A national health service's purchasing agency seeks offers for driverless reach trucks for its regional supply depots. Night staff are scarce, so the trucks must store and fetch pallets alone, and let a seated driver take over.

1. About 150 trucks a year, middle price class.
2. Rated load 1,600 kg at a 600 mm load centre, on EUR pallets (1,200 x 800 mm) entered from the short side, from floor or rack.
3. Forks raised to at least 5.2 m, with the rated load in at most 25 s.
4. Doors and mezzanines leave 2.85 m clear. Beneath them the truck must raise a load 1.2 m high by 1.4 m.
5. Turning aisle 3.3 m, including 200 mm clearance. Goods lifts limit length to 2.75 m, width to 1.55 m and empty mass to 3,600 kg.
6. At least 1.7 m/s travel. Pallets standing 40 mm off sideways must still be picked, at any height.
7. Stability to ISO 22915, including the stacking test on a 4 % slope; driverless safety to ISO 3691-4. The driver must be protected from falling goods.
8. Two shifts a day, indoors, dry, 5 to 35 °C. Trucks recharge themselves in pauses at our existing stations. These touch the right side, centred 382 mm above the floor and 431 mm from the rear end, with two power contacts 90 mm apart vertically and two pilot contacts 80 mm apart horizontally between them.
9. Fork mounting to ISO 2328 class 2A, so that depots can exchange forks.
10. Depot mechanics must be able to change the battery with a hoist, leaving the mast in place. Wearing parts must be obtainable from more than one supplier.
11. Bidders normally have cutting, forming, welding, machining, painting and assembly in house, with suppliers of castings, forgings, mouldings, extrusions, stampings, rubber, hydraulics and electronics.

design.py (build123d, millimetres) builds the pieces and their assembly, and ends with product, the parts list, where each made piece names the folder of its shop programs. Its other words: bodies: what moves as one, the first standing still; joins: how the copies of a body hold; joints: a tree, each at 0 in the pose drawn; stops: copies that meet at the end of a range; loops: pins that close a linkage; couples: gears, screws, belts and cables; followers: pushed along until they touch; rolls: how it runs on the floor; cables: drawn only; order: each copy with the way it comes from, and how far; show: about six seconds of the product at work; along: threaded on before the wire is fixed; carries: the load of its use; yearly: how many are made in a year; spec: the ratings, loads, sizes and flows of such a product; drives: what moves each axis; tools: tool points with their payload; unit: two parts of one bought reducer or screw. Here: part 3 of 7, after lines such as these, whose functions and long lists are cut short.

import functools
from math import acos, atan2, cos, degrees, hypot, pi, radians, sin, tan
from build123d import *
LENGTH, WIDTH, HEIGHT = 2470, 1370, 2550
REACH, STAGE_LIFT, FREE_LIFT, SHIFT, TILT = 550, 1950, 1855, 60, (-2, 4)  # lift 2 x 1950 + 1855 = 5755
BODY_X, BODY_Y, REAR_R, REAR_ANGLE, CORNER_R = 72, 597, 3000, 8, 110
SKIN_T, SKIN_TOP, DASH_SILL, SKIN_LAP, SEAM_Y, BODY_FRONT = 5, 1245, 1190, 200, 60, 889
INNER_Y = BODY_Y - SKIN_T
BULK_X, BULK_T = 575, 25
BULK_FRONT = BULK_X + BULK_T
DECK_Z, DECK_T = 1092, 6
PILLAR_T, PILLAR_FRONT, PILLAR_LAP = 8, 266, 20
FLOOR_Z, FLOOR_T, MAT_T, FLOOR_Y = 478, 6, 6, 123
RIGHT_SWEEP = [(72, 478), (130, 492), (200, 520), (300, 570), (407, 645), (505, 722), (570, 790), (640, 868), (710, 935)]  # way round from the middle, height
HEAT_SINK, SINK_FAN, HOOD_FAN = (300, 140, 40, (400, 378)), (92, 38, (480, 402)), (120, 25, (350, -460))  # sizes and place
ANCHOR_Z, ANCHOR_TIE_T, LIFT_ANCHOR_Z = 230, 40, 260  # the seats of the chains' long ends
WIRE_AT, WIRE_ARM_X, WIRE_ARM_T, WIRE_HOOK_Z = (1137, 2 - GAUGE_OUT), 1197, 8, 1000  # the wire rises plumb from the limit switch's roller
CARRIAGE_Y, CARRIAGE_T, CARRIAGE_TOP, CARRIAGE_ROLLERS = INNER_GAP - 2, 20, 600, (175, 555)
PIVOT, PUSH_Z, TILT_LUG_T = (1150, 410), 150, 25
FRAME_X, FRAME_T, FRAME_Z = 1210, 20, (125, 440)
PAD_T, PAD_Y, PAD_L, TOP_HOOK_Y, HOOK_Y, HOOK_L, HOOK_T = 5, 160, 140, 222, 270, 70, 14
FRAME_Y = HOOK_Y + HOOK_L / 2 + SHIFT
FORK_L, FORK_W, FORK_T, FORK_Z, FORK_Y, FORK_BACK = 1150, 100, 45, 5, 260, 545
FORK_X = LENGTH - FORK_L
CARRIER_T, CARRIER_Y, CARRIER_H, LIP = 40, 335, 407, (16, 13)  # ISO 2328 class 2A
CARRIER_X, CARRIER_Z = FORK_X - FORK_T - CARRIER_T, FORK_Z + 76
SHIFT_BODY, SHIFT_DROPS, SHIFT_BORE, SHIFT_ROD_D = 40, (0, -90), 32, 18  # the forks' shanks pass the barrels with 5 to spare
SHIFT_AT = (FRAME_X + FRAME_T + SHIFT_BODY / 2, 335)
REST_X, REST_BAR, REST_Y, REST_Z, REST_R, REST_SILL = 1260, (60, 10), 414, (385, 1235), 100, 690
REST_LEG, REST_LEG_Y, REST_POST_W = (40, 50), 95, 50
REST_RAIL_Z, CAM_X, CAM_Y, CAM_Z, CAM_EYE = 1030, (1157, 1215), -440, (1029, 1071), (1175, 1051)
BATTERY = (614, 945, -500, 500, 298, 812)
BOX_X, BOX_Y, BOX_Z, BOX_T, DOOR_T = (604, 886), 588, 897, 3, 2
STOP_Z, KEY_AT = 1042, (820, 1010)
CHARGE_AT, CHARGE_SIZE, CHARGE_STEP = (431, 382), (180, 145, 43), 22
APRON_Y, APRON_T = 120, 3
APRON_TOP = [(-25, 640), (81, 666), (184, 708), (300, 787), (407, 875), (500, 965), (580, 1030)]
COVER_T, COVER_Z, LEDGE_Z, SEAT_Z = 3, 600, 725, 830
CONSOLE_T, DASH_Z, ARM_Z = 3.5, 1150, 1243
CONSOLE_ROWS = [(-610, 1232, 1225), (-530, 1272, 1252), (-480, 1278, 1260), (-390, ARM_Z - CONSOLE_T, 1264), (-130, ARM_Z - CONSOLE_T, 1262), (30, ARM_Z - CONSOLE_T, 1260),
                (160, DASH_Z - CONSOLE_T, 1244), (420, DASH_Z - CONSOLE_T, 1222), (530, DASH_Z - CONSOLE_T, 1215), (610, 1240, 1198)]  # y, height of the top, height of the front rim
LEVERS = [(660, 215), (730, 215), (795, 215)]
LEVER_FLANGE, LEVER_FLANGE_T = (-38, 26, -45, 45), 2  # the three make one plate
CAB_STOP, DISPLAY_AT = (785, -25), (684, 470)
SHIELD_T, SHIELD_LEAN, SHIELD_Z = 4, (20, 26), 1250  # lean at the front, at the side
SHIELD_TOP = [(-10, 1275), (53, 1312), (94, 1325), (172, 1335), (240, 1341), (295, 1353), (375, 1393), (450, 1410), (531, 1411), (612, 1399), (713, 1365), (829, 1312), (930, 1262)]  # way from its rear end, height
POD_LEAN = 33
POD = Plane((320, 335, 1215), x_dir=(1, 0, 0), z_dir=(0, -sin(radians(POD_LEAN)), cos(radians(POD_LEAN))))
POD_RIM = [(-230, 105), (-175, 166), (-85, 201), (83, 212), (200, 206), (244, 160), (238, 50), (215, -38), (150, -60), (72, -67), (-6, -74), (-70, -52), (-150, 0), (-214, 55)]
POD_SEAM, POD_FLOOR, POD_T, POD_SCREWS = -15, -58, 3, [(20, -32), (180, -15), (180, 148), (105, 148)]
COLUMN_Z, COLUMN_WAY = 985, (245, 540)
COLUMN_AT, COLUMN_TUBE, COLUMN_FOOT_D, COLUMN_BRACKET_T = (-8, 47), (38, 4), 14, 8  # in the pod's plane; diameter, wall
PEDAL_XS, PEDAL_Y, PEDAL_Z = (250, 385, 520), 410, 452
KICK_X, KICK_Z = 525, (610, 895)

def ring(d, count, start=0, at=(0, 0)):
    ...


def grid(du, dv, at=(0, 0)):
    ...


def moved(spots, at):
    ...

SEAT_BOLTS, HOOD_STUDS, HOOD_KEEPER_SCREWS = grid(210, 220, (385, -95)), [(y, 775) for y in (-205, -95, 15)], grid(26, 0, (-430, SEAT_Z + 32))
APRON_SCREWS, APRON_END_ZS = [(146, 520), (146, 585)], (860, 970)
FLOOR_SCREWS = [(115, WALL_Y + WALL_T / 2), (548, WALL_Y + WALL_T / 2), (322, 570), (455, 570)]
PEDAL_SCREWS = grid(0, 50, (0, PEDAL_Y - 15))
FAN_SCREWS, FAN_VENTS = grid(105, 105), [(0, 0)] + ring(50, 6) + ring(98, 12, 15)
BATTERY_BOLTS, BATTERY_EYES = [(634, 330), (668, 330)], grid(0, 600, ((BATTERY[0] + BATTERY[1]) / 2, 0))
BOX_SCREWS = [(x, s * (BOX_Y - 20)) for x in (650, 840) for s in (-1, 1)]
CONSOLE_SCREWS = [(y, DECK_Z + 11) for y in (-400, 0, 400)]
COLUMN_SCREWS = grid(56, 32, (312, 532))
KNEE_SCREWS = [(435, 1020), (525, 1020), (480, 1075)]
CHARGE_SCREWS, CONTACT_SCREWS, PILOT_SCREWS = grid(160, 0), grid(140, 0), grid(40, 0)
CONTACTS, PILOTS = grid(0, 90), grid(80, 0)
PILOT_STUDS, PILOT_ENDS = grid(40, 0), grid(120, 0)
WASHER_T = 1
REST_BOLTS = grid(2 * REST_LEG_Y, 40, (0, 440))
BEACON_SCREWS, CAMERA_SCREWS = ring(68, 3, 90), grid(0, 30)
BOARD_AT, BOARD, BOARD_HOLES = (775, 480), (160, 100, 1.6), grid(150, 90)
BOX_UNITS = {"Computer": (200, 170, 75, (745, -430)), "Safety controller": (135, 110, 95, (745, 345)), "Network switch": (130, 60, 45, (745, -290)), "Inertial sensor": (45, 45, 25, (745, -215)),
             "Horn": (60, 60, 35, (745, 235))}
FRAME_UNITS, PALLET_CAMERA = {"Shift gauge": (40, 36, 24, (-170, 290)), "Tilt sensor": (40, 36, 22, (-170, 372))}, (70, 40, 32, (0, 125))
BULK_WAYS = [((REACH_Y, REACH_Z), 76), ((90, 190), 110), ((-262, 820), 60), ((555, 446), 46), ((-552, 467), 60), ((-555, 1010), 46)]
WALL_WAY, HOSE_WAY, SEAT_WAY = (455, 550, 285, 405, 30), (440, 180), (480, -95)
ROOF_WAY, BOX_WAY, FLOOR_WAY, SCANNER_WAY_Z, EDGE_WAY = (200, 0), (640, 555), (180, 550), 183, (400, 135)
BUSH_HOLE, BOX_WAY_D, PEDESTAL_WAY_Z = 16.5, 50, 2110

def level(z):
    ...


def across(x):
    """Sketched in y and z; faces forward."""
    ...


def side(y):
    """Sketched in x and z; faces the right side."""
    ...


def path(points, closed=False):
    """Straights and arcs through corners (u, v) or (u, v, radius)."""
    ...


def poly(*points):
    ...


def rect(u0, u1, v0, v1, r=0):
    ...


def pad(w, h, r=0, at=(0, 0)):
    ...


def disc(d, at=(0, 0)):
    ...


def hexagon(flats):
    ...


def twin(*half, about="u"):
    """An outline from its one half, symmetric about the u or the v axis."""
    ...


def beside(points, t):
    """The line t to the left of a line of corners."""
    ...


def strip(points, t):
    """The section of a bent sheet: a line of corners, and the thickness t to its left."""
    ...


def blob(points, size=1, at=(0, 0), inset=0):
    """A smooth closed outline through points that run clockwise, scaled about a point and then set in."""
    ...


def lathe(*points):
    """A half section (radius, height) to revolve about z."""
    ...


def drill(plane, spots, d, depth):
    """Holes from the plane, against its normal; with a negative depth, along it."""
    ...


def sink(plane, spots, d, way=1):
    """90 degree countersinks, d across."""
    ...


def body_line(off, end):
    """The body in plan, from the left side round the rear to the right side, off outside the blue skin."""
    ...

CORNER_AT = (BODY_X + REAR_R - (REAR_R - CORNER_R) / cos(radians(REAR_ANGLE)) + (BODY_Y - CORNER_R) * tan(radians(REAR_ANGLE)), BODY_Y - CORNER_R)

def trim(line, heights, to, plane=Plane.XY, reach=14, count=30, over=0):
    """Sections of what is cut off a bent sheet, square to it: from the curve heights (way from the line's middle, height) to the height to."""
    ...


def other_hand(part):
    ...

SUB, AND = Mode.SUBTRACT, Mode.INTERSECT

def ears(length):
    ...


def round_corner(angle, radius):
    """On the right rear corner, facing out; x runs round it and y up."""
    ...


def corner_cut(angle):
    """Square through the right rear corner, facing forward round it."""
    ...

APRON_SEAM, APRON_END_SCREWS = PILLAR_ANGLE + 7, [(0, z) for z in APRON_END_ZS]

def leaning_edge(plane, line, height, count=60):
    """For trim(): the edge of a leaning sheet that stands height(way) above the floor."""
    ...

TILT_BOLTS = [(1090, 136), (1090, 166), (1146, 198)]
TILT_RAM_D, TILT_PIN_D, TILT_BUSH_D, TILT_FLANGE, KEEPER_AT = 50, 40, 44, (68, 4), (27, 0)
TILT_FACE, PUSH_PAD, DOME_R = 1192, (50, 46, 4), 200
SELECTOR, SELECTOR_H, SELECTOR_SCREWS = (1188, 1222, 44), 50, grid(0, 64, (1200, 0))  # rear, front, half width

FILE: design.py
def make_wire_arm():
    """Stands on the fork carriage, which neither tilts nor shifts, and reaches round the mast's front; the height gauge's wire is hooked into its tab."""
    (x, y), front, top, outer, inner = WIRE_AT, WIRE_ARM_X + WIRE_ARM_T, WIRE_HOOK_Z + WIRE_ARM_T, -412, -384
    r = 2.5 * WIRE_ARM_T
    bend = front - r
    with BuildPart() as p:
        extrude(side(0) * strip([(front, CARRIAGE_TOP), (front, top, r), (bend - 1, top)], WIRE_ARM_T), WIDTH)
        extrude(across(bend) * poly((-110, CARRIAGE_TOP), (-110, 850, 60), (inner, 850, 30), (inner, top), (outer, top), (outer, 790, 40), (-CARRIAGE_Y, 790, 30), (-CARRIAGE_Y, CARRIAGE_TOP)), r, mode=AND)
        extrude(level(top) * poly((bend, inner), (bend - 12, inner, 15), (x - 12, y + 8, 8), (x - 12, y - 12, 8), (x + 8, y - 12, 8), (bend - 8, outer, 6), (bend, outer)), -WIRE_ARM_T)
        drill(level(top), [WIRE_AT], 9, WIRE_ARM_T)
    return p.part

TILT_W, TILT_GRIP = 62, 30


def tilt_block():
    """A block cylinder along x with a flat foot; y = 0 is the face that lies on the roller plate."""
    spots = [(x, z - PUSH_Z - 1) for x, z in TILT_BOLTS]
    with BuildPart() as p:
        extrude(side(0) * rect(1102, TILT_FACE, -TILT_W / 2, TILT_W / 2, 3), -TILT_W)
        extrude(side(0) * rect(1075, TILT_FACE, -TILT_W / 2, TILT_W / 2, 3), -TILT_GRIP)
        extrude(side(0) * rect(spots[2][0] - 14, spots[2][0] + 14, 0, spots[2][1] + 14, 6), -TILT_GRIP)
        drill(across(TILT_FACE), [(TILT_W / 2, 0)], TILT_RAM_D + 0.1, 82)
        drill(side(0), spots, 13.5, TILT_GRIP)
    return p.part


def make_left_tilt_block():
    return other_hand(tilt_block())


def make_right_tilt_block():
    return tilt_block()


def make_tilt_pin():
    """Fast in the tilt frame's lug; it turns in the roller plate's bush."""
    r, length, (flange, t) = TILT_PIN_D / 2 - 0.02, TILT_LUG_T + CARRIAGE_T, TILT_FLANGE
    with BuildPart() as p:
        revolve(lathe((0, t), (flange / 2 - 0.5, t), (flange / 2, t - 0.5), (flange / 2, 0), (r, 0), (r, 1 - length), (r - 1, -length), (0, -length)))
        drill(level(t), [KEEPER_AT], 6.6, t)
    return p.part


def make_selector_valve():
    with BuildPart() as p:
        extrude(level(ANCHOR_Z) * rect(*SELECTOR[:2], -SELECTOR[2], SELECTOR[2], 3), SELECTOR_H)
        drill(level(ANCHOR_Z), SELECTOR_SCREWS, 6.6, -SELECTOR_H)
    return p.part


def make_tilt_plunger():
    with BuildPart() as p:
        extrude(disc(TILT_RAM_D), -84)
        with Locations((0, 0, -DOME_R)):
            Sphere(DOME_R, mode=AND)
    return p.part


def make_push_pad():
    with BuildPart() as p:
        extrude(pad(*PUSH_PAD[:2], 3), PUSH_PAD[2])
    return p.part


SHIFT_BOLTS = grid(100, 56, (182, SHIFT_AT[1]))
FRAME_BOLTS, ROD_ENDS = [spot for drop in SHIFT_DROPS for spot in moved(SHIFT_BOLTS, (0, drop))], [(SHIFT_AT[0], SHIFT_AT[1] + drop) for drop in SHIFT_DROPS]
FRAME_UNIT_SCREWS, PALLET_CAMERA_SCREWS = [spot for size in FRAME_UNITS.values() for spot in moved(ears(size[0]), size[3])], moved(ears(PALLET_CAMERA[0]), PALLET_CAMERA[3])


def tilt_frame_blank(stock):
    with BuildPart() as p:
        extrude(across(FRAME_X) * rect(-FRAME_Y, FRAME_Y, FRAME_Z[0], FRAME_Z[1] + stock), FRAME_T)
        extrude(across(FRAME_X) * rect(-108, 108, 178, 370, 12), FRAME_T, mode=SUB)
    return p.part


def make_tilt_frame():
    """Its top edge is milled; that edge and the tracks of the wear plates stay bare of paint."""
    with BuildPart() as p:
        add(tilt_frame_blank(0))
        drill(across(FRAME_X), FRAME_BOLTS, 8, -FRAME_T)
        drill(across(FRAME_X), FRAME_UNIT_SCREWS, 5, -FRAME_T)
    return p.part


def make_tilt_lug():
    x = FRAME_X - PIVOT[0]
    with BuildPart() as p:
        extrude(poly((x, -80), (x, 5), (41, 5, 5), (24, 36, 30), (-36, 36, 35), (-36, -28, 35)), TILT_LUG_T)
        drill(level(0), [(0, 0)], TILT_PIN_D, -TILT_LUG_T)
        drill(level(0), [KEEPER_AT], 6, -TILT_LUG_T)
    return p.part


CARRIER_TOP, CARRIER_POST, LATCH_D = CARRIER_Z + CARRIER_H, CARRIER_Y - 30, 16
NOTCH, NOTCH_YS = (LATCH_D + 0.4, 2 * LIP[1] + 3, 3.2), [s * (FORK_Y - k * 60) for s in (-1, 1) for k in range(2)]
HOOK_Z, HOOK_PITCH = FRAME_Z[0] - 1 - HOOK_T / 2, 40
HOOK_BOLTS = [spot for y in (-HOOK_Y, HOOK_Y) for spot in grid(HOOK_PITCH, 0, (y, HOOK_Z))]
HOOK_LEG, HOOK_PAD_T, TOP_HOOK_WALLS, TOP_HOOK_R = 6, 3, (28, 12), 2  # walls: arm, leg
TOP_HOOK_HOLES, PAD_HOLES, PAD_ZS = (-51, -17, 17, 51), (-34, 34), (PUSH_Z, 420)
TOP_HOOK_BOLTS = [(y + v, FRAME_Z[1] + PAD_T + TOP_HOOK_WALLS[0] / 2) for y in (-TOP_HOOK_Y, TOP_HOOK_Y) for v in TOP_HOOK_HOLES]


def carrier_blank():
    with BuildPart() as p:
        extrude(across(CARRIER_X) * rect(-CARRIER_Y, CARRIER_Y, CARRIER_Z, CARRIER_TOP), CARRIER_T)
        extrude(across(CARRIER_X) * rect(-CARRIER_POST, CARRIER_POST, 185, 395, 15), CARRIER_T, mode=SUB)
    return p.part


def make_carrier():
    face = across(CARRIER_X)
    with BuildPart() as p:
        add(carrier_blank())
        extrude([face * pad(WIDTH, 2 * LIP[1], 0, (0, z)) for z in (CARRIER_Z, CARRIER_TOP)], CARRIER_T - LIP[0], mode=SUB)
        extrude([face.offset(CARRIER_T) * pad(*NOTCH, (y, CARRIER_TOP)) for y in NOTCH_YS], -LIP[0] - 1, mode=SUB)
        drill(across(CARRIER_X + CARRIER_T), REST_BOLTS, 12, CARRIER_T)
        drill(side(-CARRIER_Y), ROD_ENDS, 13.5, 30)
        drill(across(CARRIER_X + CARRIER_T), HOOK_BOLTS, 9, CARRIER_T)
        sink(across(CARRIER_X + CARRIER_T), HOOK_BOLTS, 17.92)
        drill(across(CARRIER_X + CARRIER_T), TOP_HOOK_BOLTS, 13.5, CARRIER_T)
        sink(across(CARRIER_X + CARRIER_T), TOP_HOOK_BOLTS, 26.88)
        drill(across(CARRIER_X + CARRIER_T), PALLET_CAMERA_SCREWS, 5, 14)
        drill(face, [(y + v, z) for y in (-PAD_Y, PAD_Y) for v in PAD_HOLES for z in PAD_ZS], 4, -12)
    return p.part


HOOK = (CARRIER_X - FRAME_X + 1 + HOOK_LEG, 45)
TOP_HOOK = (CARRIER_X - FRAME_X + 0.5 + HOOK_PAD_T + TOP_HOOK_WALLS[1], TOP_HOOK_WALLS[0] + PAD_T + FRAME_T)


def make_hook():
    """Screwed on under the tilt frame, it keeps the carrier from lifting off."""
    with BuildPart() as p:
        extrude(level(-HOOK_L / 2) * poly((0, 0), (HOOK[0], 0), (HOOK[0], HOOK_T), (HOOK_LEG, HOOK_T), (HOOK_LEG, HOOK[1]), (0, HOOK[1])), HOOK_L)
        drill(across(HOOK[0]), grid(0, HOOK_PITCH, (HOOK_T / 2, 0)), 8, 20)
    return p.part


def make_top_hook():
    """Bolted to the carrier, which hangs by it on the tilt frame; at any side shift it stays on the frame and outboard of the chains."""
    (reach, height), (arm, leg) = TOP_HOOK, TOP_HOOK_WALLS
    with BuildPart() as p:
        extrude(level(-PAD_L / 2) * poly((0, 0), (reach, 0), (reach, arm), (leg, arm, TOP_HOOK_R), (leg, height), (0, height)), PAD_L)
        drill(across(reach), [(arm / 2, v) for v in TOP_HOOK_HOLES], 12, 26)
        drill(side(arm), [(reach - PAD_T - FRAME_T / 2, v) for v in PAD_HOLES], 4, -12)
        drill(across(leg), [(height - FRAME_T / 2, v) for v in PAD_HOLES], 3, leg)
    return p.part


SLIDE_PAD, HOOK_PAD = (PAD_T, 4, 1), (HOOK_PAD_T, 3, 0.5)  # thickness, screw, depth of its head


def make_wear_plate(t, screw, sunk):
    """It runs on the face z = 0."""
    spots = [(0, v) for v in PAD_HOLES]
    with BuildPart() as p:
        extrude(pad(FRAME_T, PAD_L), t)
        drill(level(t), spots, screw + 0.4, t)
        sink(level(0), spots, 2.24 * screw + 2 * sunk, -1)
    return p.part


def make_shift_barrel():
    z, back = SHIFT_AT[1], FRAME_X + FRAME_T
    with BuildPart() as p:
        extrude(across(back) * rect(120, 244, z - 38, z + 38, 4), 10)
        extrude(side(244) * pad(SHIFT_BODY, SHIFT_BODY, 3, SHIFT_AT), 2 * SHIFT + 60)
        extrude(side(234) * disc(SHIFT_BORE + 0.1, SHIFT_AT), 2 * SHIFT + 20, mode=SUB)
        extrude(side(234) * disc(SHIFT_ROD_D + 0.1, SHIFT_AT), 200, mode=SUB)
        drill(across(back), SHIFT_BOLTS, 9, -10)
    return p.part


def make_shift_rod():
    with BuildPart() as p:
        extrude(side(234 - SHIFT) * disc(SHIFT_BORE, SHIFT_AT), 20)
        extrude(side(234 - SHIFT) * disc(SHIFT_ROD_D, SHIFT_AT), 234 - SHIFT + CARRIER_POST)
        drill(side(-CARRIER_POST), [SHIFT_AT], 12, 26)
    return p.part


LATCH_X = CARRIER_X + CARRIER_T - LIP[0] / 2 - 0.2


def make_fork():
    back, top, lip = FORK_X - FORK_T, FORK_Z + FORK_T, CARRIER_X + CARRIER_T - LIP[0] - 0.5
    with BuildPart() as p:
        extrude(side(FORK_W / 2) * poly((back, FORK_BACK), (back, FORK_Z, 35), (FORK_X + 650, FORK_Z, 500), (LENGTH, top - 12), (LENGTH, top), (FORK_X, top, 15), (FORK_X, FORK_BACK)), FORK_W)
        extrude(twin((0, 50), (LENGTH - 150, 50, 300), (LENGTH, 34, 18)), FORK_BACK, mode=AND)
        extrude(side(FORK_W / 2) * poly((back, CARRIER_TOP), (lip, CARRIER_TOP), (lip, CARRIER_TOP - 12), (lip - 22, CARRIER_TOP - 12), (lip - 22, CARRIER_TOP + 34), (back, CARRIER_TOP + 34)), FORK_W)
        extrude(side(FORK_W / 2) * poly((back, CARRIER_Z - 0.3), (lip, CARRIER_Z - 0.3), (lip, CARRIER_Z + 10), (lip - 18, CARRIER_Z + 10), (lip - 18, CARRIER_Z - 28), (back, CARRIER_Z - 28)), FORK_W)
        drill(level(CARRIER_TOP), [(LATCH_X, 0)], LATCH_D, -34)
    return p.part


def make_latch_pin():
    with BuildPart() as p:
        extrude(level(CARRIER_TOP - 11) * disc(LATCH_D, (LATCH_X, 0)), 45)
        extrude(level(CARRIER_TOP + 34) * Pos(LATCH_X, 0) * hexagon(8), -6, mode=SUB)
    return p.part


REST_LINE = [(REST_Y, REST_Z[0]), (REST_Y, REST_Z[1], REST_R), (-REST_Y, REST_Z[1], REST_R), (-REST_Y, REST_Z[0])]
REST_IN, REST_POST_Y = REST_Y - REST_BAR[1], 280
REST_POST_YS = [REST_POST_Y] + [REST_LEG_Y + s * (REST_LEG[1] - REST_BAR[1]) / 2 for s in (-1, 1)]  # two stand on each leg


def make_rest_hoop():
    with BuildPart() as p:
        extrude(across(REST_X) * strip(REST_LINE, REST_BAR[1]), REST_BAR[0])
        extrude(side(WIDTH) * pad(14, 36, 7, (REST_X + 42, REST_Z[0] + 30)), 2 * WIDTH, mode=SUB)
    return p.part


def make_rest_sill():
    with BuildPart() as p:
        extrude(level(REST_SILL) * rect(REST_X, REST_X + REST_BAR[0], -REST_IN, REST_IN), REST_BAR[1])
        drill(level(REST_SILL), moved(CAMERA_SCREWS, FORK_EYE_AT), 5.5, -REST_BAR[1])
    return p.part


FORK_EYE_AT = (REST_X + 18, -352)


def make_rest_post():
    with BuildPart() as p:
        extrude(side(REST_BAR[1] / 2) * rect(REST_X, REST_X + REST_POST_W, REST_SILL + REST_BAR[1], REST_Z[1] - REST_BAR[1]), REST_BAR[1])
    return p.part


def make_rest_leg():
    """Its screws are sunk, behind the forks' faces. The two legs bear the reach cylinder's rated push on the middle of the backrest."""
    (depth, width), spots = REST_LEG, [(0, z) for y, z in REST_BOLTS if y > 0]
    face = across(CARRIER_X + CARRIER_T + depth)
    with BuildPart() as p:
        extrude(face * rect(-width / 2, width / 2, 395, REST_SILL), -depth)
        drill(face, spots, 13.5, depth)
        sink(face, spots, 26.88)
    return p.part


def make_rest_rail():
    """Its right end turns back only beyond the head tie, whatever the tilt and side shift."""
    rear = REST_X - 20
    with BuildPart() as p:
        extrude(level(REST_RAIL_Z) * poly((rear, 385), (REST_X, 385), (REST_X, -400, 20), (CAM_X[1], CAM_Y), (CAM_X[1] - 28, CAM_Y), (rear, -392, 10)), 12)
    return p.part


def make_rest_cam():
    """Closes the rail's end, and has an eye for a lashing; tilted back and shifted left, it passes the mast's head with 20 to spare."""
    with BuildPart() as p:
        extrude(side(CAM_Y) * rect(*CAM_X, *CAM_Z, 4), 6)
        drill(side(CAM_Y), [CAM_EYE], 13.5, -6)
    return p.part


def make_fork_eye():
    """Under the backrest's sill; its window looks forward, at the load on the pallet."""
    with BuildPart() as p:
        extrude(pad(24, 50, 3), -18)
        extrude(side(40) * disc(44, (0, -33)), 70)
        extrude(side(-30) * Pos(0, -33) * hexagon(36), 14)
        extrude(across(18) * pad(36, 16, 3, (5, -33)), 6)
        drill(level(0), CAMERA_SCREWS, 5, 10)
        drill(side(-44), [(0, -33)], 16, 8)
    return p.part


# ---------------------------------------------------------------- Battery, electronics box, charging block
GLANDS = [(x, -468) for x in (680, 725, 792, 838)]
HANDLE_AT = (776, 744)


def make_battery():
    """Once its tray is drawn out, a hoist takes it by eye bolts in its lid."""
    x0, x1, y0, y1, z0, z1 = BATTERY
    with BuildPart() as p:
        extrude(level(z0) * rect(x0, x1, y0, y1, 4), z1 - z0)
        drill(level(z1), BATTERY_EYES, 16, 30)
        for y, way in ((y0, 1), (y1, -1)):
            drill(side(y), BATTERY_BOLTS, 12, way * 26)
            extrude(side(y) * pad(104, 56, 8, HANDLE_AT), -way * 16, mode=SUB)
    return p.part


def make_battery_handle():
    with BuildPart() as p:
        extrude(pad(134, 84, 6), 2)
        extrude(pad(104, 56, 8), -16)
        extrude(level(2) * pad(100, 52, 6), -16, mode=SUB)
        extrude(level(-14) * strip([(-38, -18), (-38, 14, 10), (38, 14, 10), (38, -18)], -6), 9)
        drill(level(2), grid(120, 70), 5, 1)
        extrude([level(2) * disc(6, (u, -35)) for u in (-32, 0, 32)], 1)
    return p.part


def make_gland():
    with BuildPart() as p:
        extrude(hexagon(34), 7)
        extrude(disc(26), 11)
        extrude(level(11) * hexagon(32), 10)
        revolve(lathe((0, 21), (15, 21), (15, 29, 6), (0, 29)))
    return p.part


BOX_TOP, BOX_FLOOR = DECK_Z - DECK_T, BOX_Z + BOX_T
BOX_MID = (BOX_X[0] + BOX_X[1]) / 2


def make_box():
    a, b = BOX_X
    with BuildPart() as p:
        extrude(side(BOX_Y - BOX_T) * strip([(a, BOX_TOP), (a, BOX_Z, 6), (b, BOX_Z, 6), (b, BOX_TOP)], BOX_T), 2 * (BOX_Y - BOX_T))
        drill(level(BOX_FLOOR), [spot for size in BOX_UNITS.values() for spot in moved(ears(size[0]), size[3])], 5.5, BOX_T)
        drill(level(BOX_FLOOR), moved(BOARD_HOLES, BOARD_AT), 4.2, BOX_T)
        drill(across(a), [BULK_WAYS[-1][0]], BULK_WAYS[-1][1], -BOX_T)
        drill(level(BOX_FLOOR), [BOX_WAY], BOX_WAY_D, BOX_T)
        drill(level(BOX_FLOOR), [BOX_UNITS["Horn"][3]], 40, BOX_T)
    return p.part


DOOR_SCREWS = [(x, z) for x in (BOX_X[0] + 10, BOX_X[1] - 10) for z in (BOX_Z + 12, BOX_TOP - 24)]


def make_box_end():
    """A frame; through it the leads are plugged in, and units and fuses are changed."""
    with BuildPart() as p:
        extrude(across(BOX_X[0]) * strip([(-BOX_Y, BOX_Z), (-BOX_Y, BOX_TOP, 6), (36 - BOX_Y, BOX_TOP)], -BOX_T), BOX_X[1] - BOX_X[0])
        extrude([across(x) * rect(BOX_T - BOX_Y, 0, BOX_Z, DECK_Z) + across(x) * rect(-BOX_Y, 0, BOX_TOP - 8, DECK_Z) for x in (BOX_X[0], BOX_X[1] - 4)], 4, mode=SUB)
        drill(level(BOX_TOP), [at for at in BOX_SCREWS if at[1] < 0], 5.5, BOX_T)
        extrude(side(-BOX_Y) * rect(BOX_X[0] + 20, BOX_X[1] - 20, BOX_Z + 14, BOX_TOP - 22, 8), -BOX_T, mode=SUB)
        drill(side(-BOX_Y), DOOR_SCREWS, 4, BOX_T)
    return p.part


def door(y, *holes):
    with BuildPart() as p:
        extrude(side(y) * rect(*BOX_X, BOX_Z, BOX_TOP, 2), DOOR_T)
        drill(side(y), [(BOX_MID, STOP_Z), *holes], 22.5, -DOOR_T)
        drill(side(y), DOOR_SCREWS, 4.5, -DOOR_T)
    return p.part


def make_right_door():
    return door(-BOX_Y)


def make_left_door():
    return door(BOX_Y + DOOR_T, KEY_AT)


def make_key_switch():
    """For a 22 mm panel hole, IEC 60947-5-1."""
    with BuildPart() as p:
        revolve(lathe((0, -40), (11, -40), (11, 0), (15, 0), (15, 8, 2), (0, 8)))
        extrude(side(1) * pad(22, 24, 8, (0, 18)), 2)
    return p.part


def make_board():
    with BuildPart() as p:
        extrude(pad(*BOARD[:2], 3), BOARD[2])
        drill(level(BOARD[2]), BOARD_HOLES, 3.2, BOARD[2])
    return p.part


def make_stop_body(collar, height):
    """For a 22 mm panel hole, IEC 60947-5-1."""
    with BuildPart() as p:
        revolve(lathe((0, -40), (11, -40), (11, 0), (collar / 2, 0), (collar / 2, 2), (15, height - 6), (15, height), (0, height)))
    return p.part


def make_stop_knob(d):
    with BuildPart() as p:
        revolve(lathe((0, 0), (13, 0), (13, 10), (d / 2, 16), (d / 2, 27, 6), (0, 29)))
    return p.part


CONTACT, PILOT, CONTACT_T = (167, 40), (60, 20), 6
STUD_NUT_L, STUD_BORES = 50, (20, 12)  # the coupling nuts stand free in the block's bores


def make_charge_block():
    l, w, h = CHARGE_SIZE
    with BuildPart() as p:
        extrude(pad(l, w, 4), CHARGE_STEP)
        extrude(pad(l - 1, w - 1, 3.5), h)
        chamfer(p.edges().group_by(Axis.Z)[-1], 2)
        extrude([level(h) * pad(size[0] + 0.4, size[1] + 0.4, 5.2, at) for size, spots in ((CONTACT, CONTACTS), (PILOT, PILOTS)) for at in spots], 1 - CONTACT_T, mode=SUB)
        drill(level(h), CHARGE_SCREWS, 5.5, h)
        drill(level(h), CHARGE_SCREWS, 11, 8 + WASHER_T)
        drill(level(h), CONTACTS, STUD_BORES[0], h)
        drill(level(h), PILOT_STUDS, STUD_BORES[1], h)
        drill(level(h), [spot for at in CONTACTS for spot in moved(CONTACT_SCREWS, at)], 6, h)
        drill(level(h), PILOT_ENDS, 4, 25)
    return p.part


def contact(size, *holes):
    with BuildPart() as p:
        extrude(pad(*size, 5), CONTACT_T)
        for spots, d, head in holes:
            drill(level(CONTACT_T), spots, d, CONTACT_T)
            sink(level(CONTACT_T), spots, head)
    return p.part


def make_contact():
    """Its middle screw clamps it to a long brass nut, which carries the current through block and panel to the cable's lug; no plastic lies in that joint."""
    return contact(CONTACT, (CONTACT_SCREWS, 6.6, 13.44), ([(0, 0)], 9, 17.92))


def make_pilot_contact():
    return contact(PILOT, (PILOT_SCREWS, 4.5, 8.96))


def make_cable_lug(d):
    """Its barrel points along x."""
    with BuildPart() as p:
        extrude(rect(-d, 2 * d, -d, d, 0.9 * d), d / 4)
        extrude(across(1.3 * d) * disc(1.4 * d, (0, 0.7 * d)), 2 * d)
        drill(level(d), [(0, 0)], d + 0.4, d)
    return p.part


# ---------------------------------------------------------------- Cab
FLOOR_TOP = FLOOR_Z + FLOOR_T


def floor_outline():
    """From the apron's foot to the left wall; it laps over the sill, and is slotted for the pedals' arms."""
    cab = poly((0, -60), (BODY_X + 8, -60), (BODY_X + 8, FLOOR_Y, 140), (BULK_X - 2, FLOOR_Y), (BULK_X - 2, WIDTH), (0, WIDTH))
    face = (poly(*body_line(-SKIN_T - 2, BULK_X)) + (poly(*body_line(0, BULK_X)) & rect(0, BULK_X, -WIDTH, CORNER_AT[1] + 15))) & cab
    return face - [rect(at - 11, at + 11, PEDAL_Y + 38, WIDTH, 10) for at in PEDAL_XS] - disc(BUSH_HOLE, FLOOR_WAY)


def make_floor():
    spots = FLOOR_SCREWS + [spot for x in PEDAL_XS for spot in moved(PEDAL_SCREWS, (x, 0))]
    with BuildPart() as p:
        extrude(level(FLOOR_Z) * floor_outline(), FLOOR_T)
        drill(level(FLOOR_TOP), spots, 6.6, FLOOR_T)
        sink(level(FLOOR_TOP), spots, 13.44)
    return p.part


MAT_GROOVES = [(BODY_X + 52, 215 if y > 400 else 535, y) for y in range(174, 471, 24)]  # from x, to x, y


def make_mat():
    with BuildPart() as p:
        extrude(level(FLOOR_TOP) * floor_outline(), MAT_T)
        extrude([level(FLOOR_TOP) * rect(a + y * y / 6000, b, y - 3, y + 3, 3) for a, b, y in MAT_GROOVES], MAT_T, mode=SUB)
        drill(level(FLOOR_TOP), FLOOR_SCREWS, 15, -MAT_T)
    return p.part


PEDAL_SWING = 15


def pedal_arm(play=0):
    return across(-6 - play) * (disc(28 + 2 * play) + rect(0, 62, -8, 8))


def make_pedal_case():
    """Hall sensor and return spring; the origin is the pivot."""
    top = FLOOR_Z - PEDAL_Z
    with BuildPart() as p:
        extrude(across(-20) * rect(-50, 36, -26, top, 3), 40)
        for angle in (0, -PEDAL_SWING):
            extrude(Rot(angle, 0, 0) * pedal_arm(0.1), 12.2, dir=(1, 0, 0), mode=SUB)
        drill(level(top), moved(PEDAL_SCREWS, (0, -PEDAL_Y)), 6, 11)
    return p.part


def make_pedal():
    tread = Plane((0, 92, 114), x_dir=(1, 0, 0), z_dir=(0, -sin(radians(12)), cos(radians(12))))
    with BuildPart() as p:
        extrude(pedal_arm(), 12, dir=(1, 0, 0))
        extrude(across(-6) * poly((44, -8), (68, -8, 8), (68, 104), (44, 99)), 12)
        extrude(tread * pad(102, 108, 20), -10)
        extrude(tread * pad(84, 90, 10) - tread * pad(78, 84, 7), -2, mode=SUB)
    return p.part


BODY_CORNER = body_line(0, BODY_FRONT)[3]
APRON_LINE = [(BULK_X - APRON_T, APRON_Y + 42), (BULK_X - APRON_T, APRON_Y, 3), (BODY_X, APRON_Y, 140), (BODY_X, -BODY_Y + (BODY_CORNER[0] - BODY_X) / tan(radians(REAR_ANGLE)), 2600), BODY_CORNER, (PILLAR_FRONT, -BODY_Y)]


def make_apron():
    """Runs round the motor bay and sweeps up behind the right pillar."""
    line, low = body_line(0, BODY_FRONT), FLOOR_TOP + MAT_T + 2
    with BuildPart() as p:
        extrude(level(low) * strip(APRON_LINE, APRON_T), APRON_TOP[-1][1] - low)
        split(bisect_by=corner_cut(APRON_SEAM + 5), keep=Keep.BOTTOM)
        extrude(level(APRON_TOP[0][1]) * rect(0, BULK_X, -APRON_TOP[0][0] - 1, WIDTH), 600, mode=SUB)
        loft(trim(line, APRON_TOP, 1100), mode=SUB)
        loft(trim(line, [(s, z + 10) for s, z in RIGHT_SWEEP[:7]], 400), mode=SUB)
        drill(across(BULK_X), APRON_SCREWS, 6.6, APRON_T)
        drill(round_corner(APRON_SEAM, CORNER_R + 1), APRON_END_SCREWS, 5.5, 2 * APRON_T)
    return p.part


BEAD, BEAD_WAYS = (9, 4.5, 6), (-135, 535)  # width, height over the edge, lap down the sheet; from and to, round from the middle


def make_apron_bead():
    """Rubber edge trim on the apron's upper edge."""
    (w, over, lap), line = BEAD, path(beside(APRON_LINE, APRON_T / 2))
    rise = Edge.make_spline([(s, h, 0) for s, h in APRON_TOP])
    middle = line.param_at_point(line.closest_points((BODY_X, 0, 0))[0])
    heights = [(s, APRON_TOP[0][1]) for s in range(BEAD_WAYS[0], APRON_TOP[0][0] - 10, 22)] + [tuple(rise.position_at(k / 29))[:2] for k in range(30)]
    section = twin((w / 2, over, w / 2 - 0.5), (w / 2, -lap), (APRON_T / 2 + 0.1, -lap), (APRON_T / 2 + 0.1, 0.5), about="v")
    stations = [(line.position_at(middle + s / line.length) + Vector(0, 0, h), line.tangent_at(middle + s / line.length)) for s, h in heights if s < BEAD_WAYS[1]]
    with BuildPart() as p:
        loft([Plane(at, x_dir=(-way.Y, way.X, 0), z_dir=way) * section for at, way in stations])
    return p.part


def make_kick_plate():
    with BuildPart() as p:
        extrude(side(INNER_Y) * rect(KICK_X, BULK_X, *KICK_Z), 3)
    return p.part


def make_duct():
    """Covers the cables that climb the bulkhead beside the battery."""
    with BuildPart() as p:
        extrude(level(BOX_Z - 1) * strip([(BULK_FRONT, INNER_Y), (BULK_FRONT + 66, INNER_Y, 6), (BULK_FRONT + 66, BATTERY[3] + 12)], -2), 410 - BOX_Z)
    return p.part


def cover_form(wall):
    """The motor cover's shape, wall inside its face; it runs on past the bulkhead, where it is trimmed."""
    with BuildPart() as p:
        for x, y, right, z, r in ((150, 116, -578, LEDGE_Z, 25), (186, 90, -566, SEAT_Z, 14)):
            outline = poly((x + wall, y - wall, 60 - wall), (x + wall, right + wall, 110 - wall), (BULK_X + 50 - wall, right + wall, 40 - wall), (BULK_X + 50 - wall, y - wall, 40 - wall))
            step = extrude(level(COVER_Z) * outline, z - wall - COVER_Z, taper=3, mode=Mode.PRIVATE)
            add(step.fillet(r - wall, step.edges().group_by(Axis.Z)[-1]))
    return p.part


def make_motor_cover():
    with BuildPart() as p:
        add(cover_form(0))
        add(cover_form(COVER_T), mode=SUB)
        split(bisect_by=across(BULK_X - 3), keep=Keep.BOTTOM)
        drill(level(SEAT_Z), SEAT_BOLTS, 9, COVER_T)
        drill(level(SEAT_Z), [SEAT_WAY], 18, COVER_T)  # for the seat switch's plug
        drill(level(SEAT_Z), moved(FAN_VENTS, HOOD_FAN[2]), 18, COVER_T)  # behind the seat, under the louvres
        drill(level(SEAT_Z), moved(FAN_SCREWS, HOOD_FAN[2]), 4.5, COVER_T)
    return p.part


def make_seat_bearer():
    """Hangs on three studs: with the keeper off, seat, cover and bearer lift out as one."""
    z = SEAT_Z - COVER_T
    with BuildPart() as p:
        extrude(side(50) * strip([(BULK_X, 735), (BULK_X, z, 22), (245, z)], 10), 290)
        extrude(level(z) * poly((470, -240), (530, -240), (530, -455, 10), (470, -455, 10)), -10)
        drill(level(z), SEAT_BOLTS, 9, 10)
        drill(level(z), [SEAT_WAY], 18, 10)
        extrude([across(BULK_X) * rect(y - 6.2, y + 6.2, 720, stud + 5.98, 6.15) for y, stud in HOOD_STUDS], -10, mode=SUB)
    return p.part


def make_hood_keeper():
    y = HOOD_KEEPER_SCREWS[0][0] + 13
    with BuildPart() as p:
        extrude(side(y + 25) * strip([(BULK_X, SEAT_Z + 45), (BULK_X, SEAT_Z, 10), (BULK_X - 75, SEAT_Z)], -5), 50)
        drill(across(BULK_X), HOOD_KEEPER_SCREWS, 9, 5)
    return p.part


SEAT_X, SEAT_W, PAN_TOP = 355, 390, 872
BACK = Plane((SEAT_X, -365, 965), x_dir=(1, 0, 0), z_dir=(0, -sin(radians(10)), cos(radians(10))))


def make_seat_pan():
    with BuildPart() as p:
        extrude(level(SEAT_Z) * pad(330, 400, 20, (SEAT_X + 12, -135)), 26)
        extrude(level(SEAT_Z + 26) * pad(SEAT_W, 470, 30, (SEAT_X, -115)), PAN_TOP - SEAT_Z - 26)
        for x in (SEAT_X - SEAT_W / 2 - 6, SEAT_X + SEAT_W / 2 - 2):
            extrude(across(x) * poly((-150, 858, 10), (-375, 858, 45), (-378, 1062, 34), (-302, 1062, 34), (-292, 930, 40), (-150, 915, 15)), 8)
            drill(across(x), [(-338, 1035), (-322, 1015), (-352, 995), (-318, 890)], 9, -8)
        drill(level(SEAT_Z), SEAT_BOLTS, 8, -20)
    return p.part


def make_seat_cushion():
    half = SEAT_W / 2 - 6
    rows = [(142, 40, 912, 948, 3), (130, 16, 888, 972, 4), (96, 2, PAN_TOP, 986, 6), (0, 0, PAN_TOP, 985, 16), (-120, 0, PAN_TOP, 975, 30), (-230, 0, PAN_TOP, 965, 30), (-300, 6, PAN_TOP, 955, 14)]  # y, inset, underside, top, bolster
    with BuildPart() as p:
        loft([side(y) * Pos(SEAT_X, 0) * twin((half - a, low - 10, 8), (half - a, top + b + 1, 20), (half - a - 60, top + b, 60), (half - a - 100, top, 60), about="v") for y, a, low, top, b in rows])
        split(bisect_by=level(PAN_TOP))
        extrude([level(z) * pad(210, 6, 2.5, (SEAT_X, y)) for y, z in ((40, 983), (0, 981), (-40, 978))], 30, mode=SUB)
    return p.part


def make_seat_back():
    rows = [(0, 186, 60, 4), (40, 191, 80, 14), (110, 189, 88, 48), (190, 184, 92, 80), (270, 172, 84, 66), (345, 154, 68, 36), (392, 126, 50, 14), (408, 90, 34, 4)]  # height, half width, depth, wings
    with BuildPart() as p:
        loft([BACK.offset(h) * twin((w, -38, 14), (w, d + wing - 38, 14), (0.78 * w, d + wing - 38, 14), (0.45 * w, d - 38, 40), about="v") for h, w, d, wing in rows])
        extrude(BACK * (across(-SEAT_W / 2 + 2) * disc(50, (15, 45))), SEAT_W - 4)
        extrude(BACK * (side(-50) * pad(220, 230, 35, (0, 205))), -22, mode=SUB)
        drill(Plane(Location(BACK) * Location(side(-38))), [(s * u, h) for s in (-1, 1) for u, h in ((105, 362), (125, 345), (158, 215), (160, 35))], 9, 3)
        extrude(BACK * (across(160) * disc(10, (-18, 205))), 46)
        add(BACK * Pos(203, -18, 198) * Solid.revolve(lathe((0, 0), (8, 0, 3), *[point for k in range(4) for point in ((8, 14 + 22 * k), (10, 24 + 22 * k, 2))], (0, 96)), 360, Axis.Z))
    return p.part


def make_seat_belt():
    x = SEAT_X - SEAT_W / 2 - 6
    with BuildPart() as p:
        extrude(across(x) * poly((-105, 935, 18), (-150, 880, 12), (-235, 940, 12), (-195, 1000, 20)), -48)
        extrude(across(x - 4) * poly((-150, 960), (-152.5, 962), (-80, 1075), (-77.5, 1073)), -40)
        extrude(across(x - 1) * poly((-78, 1060, 3), (-90, 1068, 3), (-70, 1100, 3), (-58, 1092, 3)), -46)
        extrude(across(x - 12) * poly((-63, 1092), (-66, 1094), (-40, 1135), (-37, 1133)), -24)
        extrude(side(0) * pad(10, 14, 2, (x - 24, 1119)), 100, mode=SUB)
        extrude([across(x) * disc(26, at) for at in ((-185, 880), (-222, 885))], -20)
        extrude(across(x) * rect(-225, -160, 880, 915), -5)
    return p.part

def console_section(top, rim, below):
    """Poles of the inner face from the rear foot to the front foot: wall, shoulder, top, rim, nose, wall."""
    foot, draft = DECK_Z + 0.5 - below, tan(radians(3))
    back = lambda z: (BULK_FRONT + 2 + CONSOLE_T + (z - DECK_Z - 0.5) * draft, z)
    fore = lambda z: (BODY_FRONT - SKIN_T - CONSOLE_T - (z - DECK_Z - 0.5) * draft, z)
    return [[back(foot), back(top - 22)], [back(top - 22), back(top), (630, top)], [(630, top), (822, top)], [(822, top), (845, top), (843, rim), (860, rim)],
            [(860, rim), fore(rim), fore(rim - 22)], [fore(rim - 22), fore(foot)]]


def console_skin(below=0):
    """What the console is formed over, eased from row to row; it runs past the trim at its ends, and by so much below the deck."""
    patches = []
    for (y0, *near), (y1, *far) in zip(CONSOLE_ROWS, CONSOLE_ROWS[1:]):
        for a, b in zip(console_section(*near, below), console_section(*far, below)):
            patches.append(Face.make_bezier_surface([[(x, y0 + k * (y1 - y0) / 3, z) for x, z in reversed(span)] for k, span in enumerate((a, a, b, b))]))
    return Shell(patches)


def make_console():
    with BuildPart() as p:
        add(Solid.thicken(console_skin(), CONSOLE_T))
        extrude(level(0) * rect(0, LENGTH, 6 - INNER_Y, INNER_Y - 2), 2 * DECK_Z, mode=AND)
        drill(level(DASH_Z + 10), LEVERS, 22.5, 20)
        drill(level(ARM_Z + 10), [CAB_STOP], 22.5, 20)
        drill(level(DASH_Z + 10), [DISPLAY_AT], 22.5, 20)
        drill(across(BODY_FRONT), CONSOLE_SCREWS, 8.2, 14)
    return p.part


def make_armrest():
    with BuildPart() as p:
        extrude(level(ARM_Z) * poly((632, -350, 15), (770, -350, 90), (800, -120, 200), (720, 10, 60), (632, 10, 15)), 6)
    return p.part


SHIELD_AXIS, SHIELD_CORNER = Vector(-tan(radians(SHIELD_LEAN[0])), tan(radians(SHIELD_LEAN[1])), 1).normalized(), Vector(BODY_FRONT - SKIN_T, -INNER_Y, SHIELD_Z)
SHIELD = Plane(SHIELD_CORNER, x_dir=Vector(1, 0, 0) - SHIELD_AXIS * SHIELD_AXIS.X, z_dir=SHIELD_AXIS)
SHIELD_SIDE = Plane(SHIELD_CORNER, x_dir=(1, 0, 0), z_dir=Vector(1, 0, 0).cross(SHIELD_AXIS))  # its two flats, facing out
SHIELD_FRONT = Plane(SHIELD_CORNER, x_dir=(0, 1, 0), z_dir=Vector(0, 1, 0).cross(SHIELD_AXIS))
SHIELD_SCREWS = [(SHIELD_SIDE, [(u, 18) for u in (-245, -180, -115)]), (SHIELD_FRONT, [(u, 18) for u in (140, 390, 640)])]


def make_shield():
    """Leans in over the armrest at the front and at the side."""
    ahead = SHIELD.to_local_coords(SHIELD_CORNER + Vector(0, 1, 0)).normalized() * 740
    line = [(-265, 0), (0, 0, 65), (ahead.X, ahead.Y)]
    top, half = Edge.make_spline([(s, z, 0) for s, z in SHIELD_TOP]), path(line).length / 2
    heights = [top.position_at(k / 400) for k in range(401)]
    height = lambda s: next(a.Y + (b.Y - a.Y) * (s + half - a.X) / (b.X - a.X) for a, b in zip(heights, heights[1:]) if b.X >= s + half)
    with BuildPart() as p:
        extrude(SHIELD.offset(-150) * strip(line, -SHIELD_T), 650)
        loft(trim(line, leaning_edge(SHIELD, line, height, 40), 600, SHIELD, count=41, over=2), mode=SUB)
        loft(trim(line, leaning_edge(SHIELD, line, lambda s: SHIELD_Z + 1, 40), -400, SHIELD, count=41, over=2), mode=SUB)
        split(bisect_by=across(610))
        for plane, spots in SHIELD_SCREWS:
            drill(plane, spots, 3.4, -SHIELD_T)
    return p.part


def shield_tab(plane, spots):
    """Welded inside the blue panel; its top leans with the shield."""
    out, first, last = Vector(plane.z_dir.X, plane.z_dir.Y).normalized(), spots[0][0] - 15, spots[-1][0] + 15
    with BuildPart() as p:
        extrude(Plane(SHIELD_CORNER + plane.x_dir * first, x_dir=out, z_dir=plane.x_dir * -1) * strip([(0, -25), (0, 0, 6), (30 * plane.y_dir.dot(out), 30 * plane.y_dir.Z)], 3), first - last)
        drill(plane, spots, 3, 3)
    return p.part


def make_side_tab():
    return shield_tab(*SHIELD_SCREWS[0])


def make_front_tab():
    return shield_tab(*SHIELD_SCREWS[1])


LEVER_SWING, LEVER_PIVOT = 15, 12


def lever_stem(play=0):
    return across(-4 - play) * (disc(16 + 2 * play, (0, LEVER_PIVOT)) + rect(-3, 3, LEVER_PIVOT, 60))


def make_lever_base():
    """A finger lever's neck, flange and bellows."""
    with BuildPart() as p:
        revolve(lathe((0, -25), (11, -25), (11, 0), (26, 0), *[point for k in range(5) for point in ((26 - 3.5 * k, 8 * k + 4, 1.5), (19 - 3.2 * k, 8 * k + 8))], (0, 40)))
        extrude(level(0.3) * rect(*LEVER_FLANGE, 2), LEVER_FLANGE_T)
        for angle in (-LEVER_SWING, 0, LEVER_SWING):
            extrude(Pos(0, 0, LEVER_PIVOT) * Rot(angle, 0, 0) * Pos(0, 0, -LEVER_PIVOT) * lever_stem(0.1), 8.2, dir=(1, 0, 0), mode=SUB)
    return p.part


def make_lever():
    with BuildPart() as p:
        extrude(lever_stem(), 8, dir=(1, 0, 0))
        revolve(lathe((0, 48), (9, 48, 2), (9, 86, 4), (0, 86)))
    return p.part


DISPLAY_FACE = Plane((0, -22, 6), x_dir=(1, 0, 0), z_dir=(0, -cos(radians(30)), sin(radians(30))))


def make_display():
    with BuildPart() as p:
        extrude(across(-72) * poly((-22, 0), (-22, 6), (28, 92.6), (36, 88), (24, 0)), 144)
        extrude(disc(22), -25)
        extrude(DISPLAY_FACE * pad(112, 76, 2, (0, 50)), -2, mode=SUB)
    return p.part


def make_glass(w, h, t=2):
    with BuildPart() as p:
        extrude(pad(w, h, 2), -t)
    return p.part


def pod_outline(h, size, inset=0):
    return level(h) * blob(POD_RIM, size, (10, 75), inset)


SWITCHES = [(x, 122) for x in (95, 125, 155)]


def pod_form(wall):
    """The pod's shape, wall inside its face: a dome with a well for the wheel and the switches, and a pen tray."""
    rows = [(POD_SEAM, 1, 1, 0), (5, 0.975, 0.9, 0.42), (22, 0.91, 0.65, 0.75), (34, 0.78, 0.3, 0.95), (39, 0.5, 0, 1)]  # height, size, and the face's normal there
    well = poly((-104 - wall, -110), (202 + wall, -110), (202 + wall, 158 + wall, 12 + wall), (42 - wall, 158 + wall, 12 + wall), (42 - wall, 104 + wall, 20 - wall), (-104 - wall, 104 + wall, 100 + wall))
    tray = Pos(-148, 134) * Rot(0, 0, 27) * pad(106 + 2 * wall, 30 + 2 * wall, 14 + wall)
    with BuildPart() as p:
        loft([pod_outline(h - wall * up, size, wall * out) for h, size, out, up in rows])
        for floor, draft in ((level(-wall) * well, 12), (level(10 - wall) * tray, 8)):
            hollow = extrude(floor, 45, taper=-draft, mode=Mode.PRIVATE)
            add(hollow.fillet(6 + wall, hollow.edges().group_by(Axis.Z)[0]), mode=SUB)
            fillet(p.edges(Select.NEW), 5 - wall)
    return p.part


def pod_face():
    """A raised frame stands round the switches and the two blanks beside them."""
    (x, y), blanks = SWITCHES[1], grid(114, 0, SWITCHES[1])
    with BuildPart() as p:
        add(pod_form(0))
        extrude(pad(142, 52, 3, (x, y)), 0.8, taper=5)
        extrude([level(0.8) * pad(27, 46, 2, at) for at in SWITCHES] + [level(0.8) * pad(20, 42, 2, at) for at in blanks], -0.8, taper=5, mode=SUB)
        extrude([pad(15, 37, 1, at) for at in blanks], 0.6, taper=5)
    return p.part


def make_pod():
    """The top of the steering pod; drawn in the pod's plane."""
    with BuildPart() as p:
        add(pod_face())
        add(pod_form(POD_T), mode=SUB)
        extrude([pad(12.9, 19.2, 0, at) for at in SWITCHES], -POD_T, mode=SUB)
        drill(level(0), [(0, 0)], 22.5, POD_T)
        extrude([level(POD_SEAM) * disc(8.5, at) for at in POD_SCREWS], -POD_SEAM - POD_T + 0.5, taper=-1)
        drill(level(POD_SEAM), POD_SCREWS, 3.3, POD_SEAM + POD_T)
    return p.part


COLUMN_FOOT = Plane(Location(POD).inverse() * Pos(0, 0, COLUMN_Z))


def shroud_form(wall):
    """A bowl on a column that widens along the pod's axis."""
    oval = lambda x, y, a, b: blob([(x + a * u, y + b * v) for u, v in ring(2, 14, 172)[::-1]], inset=wall)
    rows = [(POD_SEAM, 1, 1, 0), (-35, 0.96, 0.85, 0.5), (POD_FLOOR, 0.84, 0.4, 1)]
    with BuildPart() as p:
        loft([pod_outline(h + wall * down, size, wall * out) for h, size, out, down in rows])
        loft([COLUMN_FOOT.offset(wall) * oval(290, 535, 85, 50), level(-36) * Pos(-55, 76) * Rot(0, 0, -12) * oval(0, 0, 142, 90)], ruled=True)
        for at in POD_SCREWS:
            extrude(level(POD_FLOOR) * disc(12 + 2 * wall, at), POD_SEAM - POD_FLOOR - POD_T + wall, taper=1.5, mode=SUB)
    return p.part


def shroud_shell():
    with BuildPart() as p:
        add(shroud_form(0))
        add(shroud_form(POD_T), mode=SUB)
        drill(level(POD_SEAM), POD_SCREWS, 4.5, POD_T)
    return p.part


def make_shroud():
    """The pod's underside and its column; drawn in the pod's plane."""
    with BuildPart() as p:
        add(shroud_shell())
        drill(COLUMN_FOOT, COLUMN_SCREWS, COLUMN_FOOT_D + 0.5, -POD_T)
        drill(COLUMN_FOOT, [COLUMN_WAY], 20, -POD_T)
    return p.part


HOLDER_T = 4


def make_column_holder():
    """Hangs over the column bracket."""
    outline = lambda e: poly((INNER_Y - 0.3, KICK_Z[1] + e), (INNER_Y - 0.3, COLUMN_Z - e), (478 + e, COLUMN_Z - e, 6 - e), (478 + e, KICK_Z[1] + e, 45 - e))
    with BuildPart() as p:
        extrude(across(268) * outline(0), 110)
        extrude(across(268 + HOLDER_T) * outline(HOLDER_T), 110 - 2 * HOLDER_T, mode=SUB)
        drill(level(COLUMN_Z), COLUMN_SCREWS, COLUMN_FOOT_D + 0.5, COLUMN_Z - KICK_Z[1])  # the column's screws go in from below
    return p.part


KNEE_X, KNEE_T, KNEE_DRAFT = (379, BULK_X - 1), 4, 1.5
KNEE = Plane((0, INNER_Y, DASH_Z), x_dir=(1, 0, 0), z_dir=(0, -sin(radians(KNEE_DRAFT)), cos(radians(KNEE_DRAFT))))  # leans by its draft, so that its back lies on the wall
KNEE_ROWS = [(-250, 124), (-160, 148), (0, 305)]  # height, width


def knee_form(wall):
    with BuildPart() as p:
        rows = [(max(z, KNEE_ROWS[0][0] + wall), width) for z, width in KNEE_ROWS]
        inset = lambda z: wall - z * tan(radians(KNEE_DRAFT))
        loft([level(z) * rect(KNEE_X[0] + inset(z), KNEE_X[1] - inset(z), wall - width, -inset(z), 26 - wall) for z, width in rows], ruled=True)
        fillet(p.edges().group_by(Axis.Z)[0], 14 - wall)
    return p.part


def knee_shell():
    with BuildPart() as p:
        add(knee_form(0))
        add(knee_form(KNEE_T), mode=SUB)
        extrude(level(KNEE_ROWS[1][0]) * rect(0, KNEE_X[1] - 36, -WIDTH, -36), 180, taper=-3, mode=SUB)
    return p.part


def make_knee_panel():
    """A tray along the left wall, whose back and far end rise to the dash."""
    with BuildPart() as p:
        add(knee_shell())
        drill(Plane(Location(KNEE).inverse() * Location(side(INNER_Y))), KNEE_SCREWS, 5.5, -2 * KNEE_T)
    return p.part


COLUMN_PLATE, COLUMN_PLATE_T, WHEEL_PLATE_T, WHEEL_FLAT = (136, 62, 28, (290, 531)), 8, 8, 4.5
COLUMN_HEAD = POD.shift_origin(POD.from_local_coords((*COLUMN_AT, 0))).offset(-POD_T - WHEEL_PLATE_T)  # the tube's upper end
COLUMN_L = (COLUMN_HEAD.origin.Z - COLUMN_Z - POD_T - COLUMN_PLATE_T) / cos(radians(POD_LEAN))


def column_blank():
    with BuildPart() as p:
        extrude(level(COLUMN_Z - HOLDER_T) * pad(*COLUMN_PLATE), HOLDER_T + POD_T + COLUMN_PLATE_T)
    return p.part


def make_column_plate():
    """The column tube's foot. Its four bosses stand on the steel bracket, so that its screws do not clamp through shroud and holder."""
    low = level(COLUMN_Z - HOLDER_T)
    with BuildPart() as p:
        extrude(level(COLUMN_Z + POD_T) * pad(*COLUMN_PLATE), COLUMN_PLATE_T)
        extrude([low * disc(COLUMN_FOOT_D, at) for at in COLUMN_SCREWS], HOLDER_T + POD_T)
        drill(low, COLUMN_SCREWS, 8, -HOLDER_T - POD_T - COLUMN_PLATE_T)
        drill(level(COLUMN_Z + POD_T), [COLUMN_WAY], BUSH_HOLE, -COLUMN_PLATE_T)
    return p.part


def make_column_tube():
    """Carries the wheel inside the shroud; z = 0 is its upper end, and its foot is cut level."""
    d, wall = COLUMN_TUBE
    with BuildPart() as p:
        extrude(disc(d) - disc(d - 2 * wall), -COLUMN_L - d)
        split(bisect_by=Plane((0, 0, -COLUMN_L), z_dir=(0, sin(radians(POD_LEAN)), cos(radians(POD_LEAN)))))
    return p.part


def make_wheel_plate():
    """The column's head. The wheel sensor screws into it, M22 x 1."""
    with BuildPart() as p:
        extrude(level(-POD_T) * (disc(116) + disc(60, COLUMN_AT)), -WHEEL_PLATE_T)
        drill(level(-POD_T), [(0, 0)], 22, WHEEL_PLATE_T)
        drill(level(-POD_T), POD_SCREWS[:1], 10.5, WHEEL_PLATE_T)
    return p.part


def make_well_nut():
    """Drawn as it goes in; its screw then bulges it behind the console's wall."""
    with BuildPart() as p:
        revolve(lathe((2, 0), (5.5, 0), (5.5, -0.5), (4.15, -0.5), (4.15, -4.6), (4.35, -5.5), (3.9, -12), (2, -12)))
    return p.part


def make_wheel_sensor():
    with BuildPart() as p:
        revolve(lathe((0, -30), (11, -30), (11, 0), (24, 0), (24, 4), (6.05, 4), (6.05, -9.95), (9.05, -9.95), (9.05, -20.05), (0, -20.05)))
    return p.part


def make_wheel_shaft():
    with BuildPart() as p:
        revolve(lathe((0, -20), (9, -20), (9, -10), (6, -10), (6, 22), (0, 22)))
        extrude(level(5) * rect(WHEEL_FLAT, 7, -7, 7), 20, mode=SUB)
    return p.part


def make_steering_wheel():
    with BuildPart() as p:
        revolve(lathe((0, 6), (92, 6), (94, 8), (94, 26, 6), (80, 24), (45, 18, 30), (28, 30, 10), (0, 30)))
        extrude(level(14) * pad(36, 105, 17, (-4, 36)), 20)
        add(Pos(20, -56) * Solid.revolve(lathe((0, 14), (19, 14), (15, 42, 10), (28, 56, 5), (26, 72, 10), (0, 76)), 360, Axis.Z))
        extrude(level(6) * (disc(12.3) & rect(-7, WHEEL_FLAT + 0.15, -7, 7)), 16.2, mode=SUB)
    return p.part


def make_rocker():
    """Two barbs catch under the panel."""
    with BuildPart() as p:
        extrude(pad(12.7, 19), -11)
        extrude(pad(15, 21), 2)
        extrude(across(-3) * twin((9.5, -9), (10.2, -POD_T - 0.1), (9.5, -POD_T - 0.1), about="v"), 6)
        extrude(across(-5) * poly((-8, 2), (8, 2), (8, 5), (-8, 3)), 10)
    return p.part
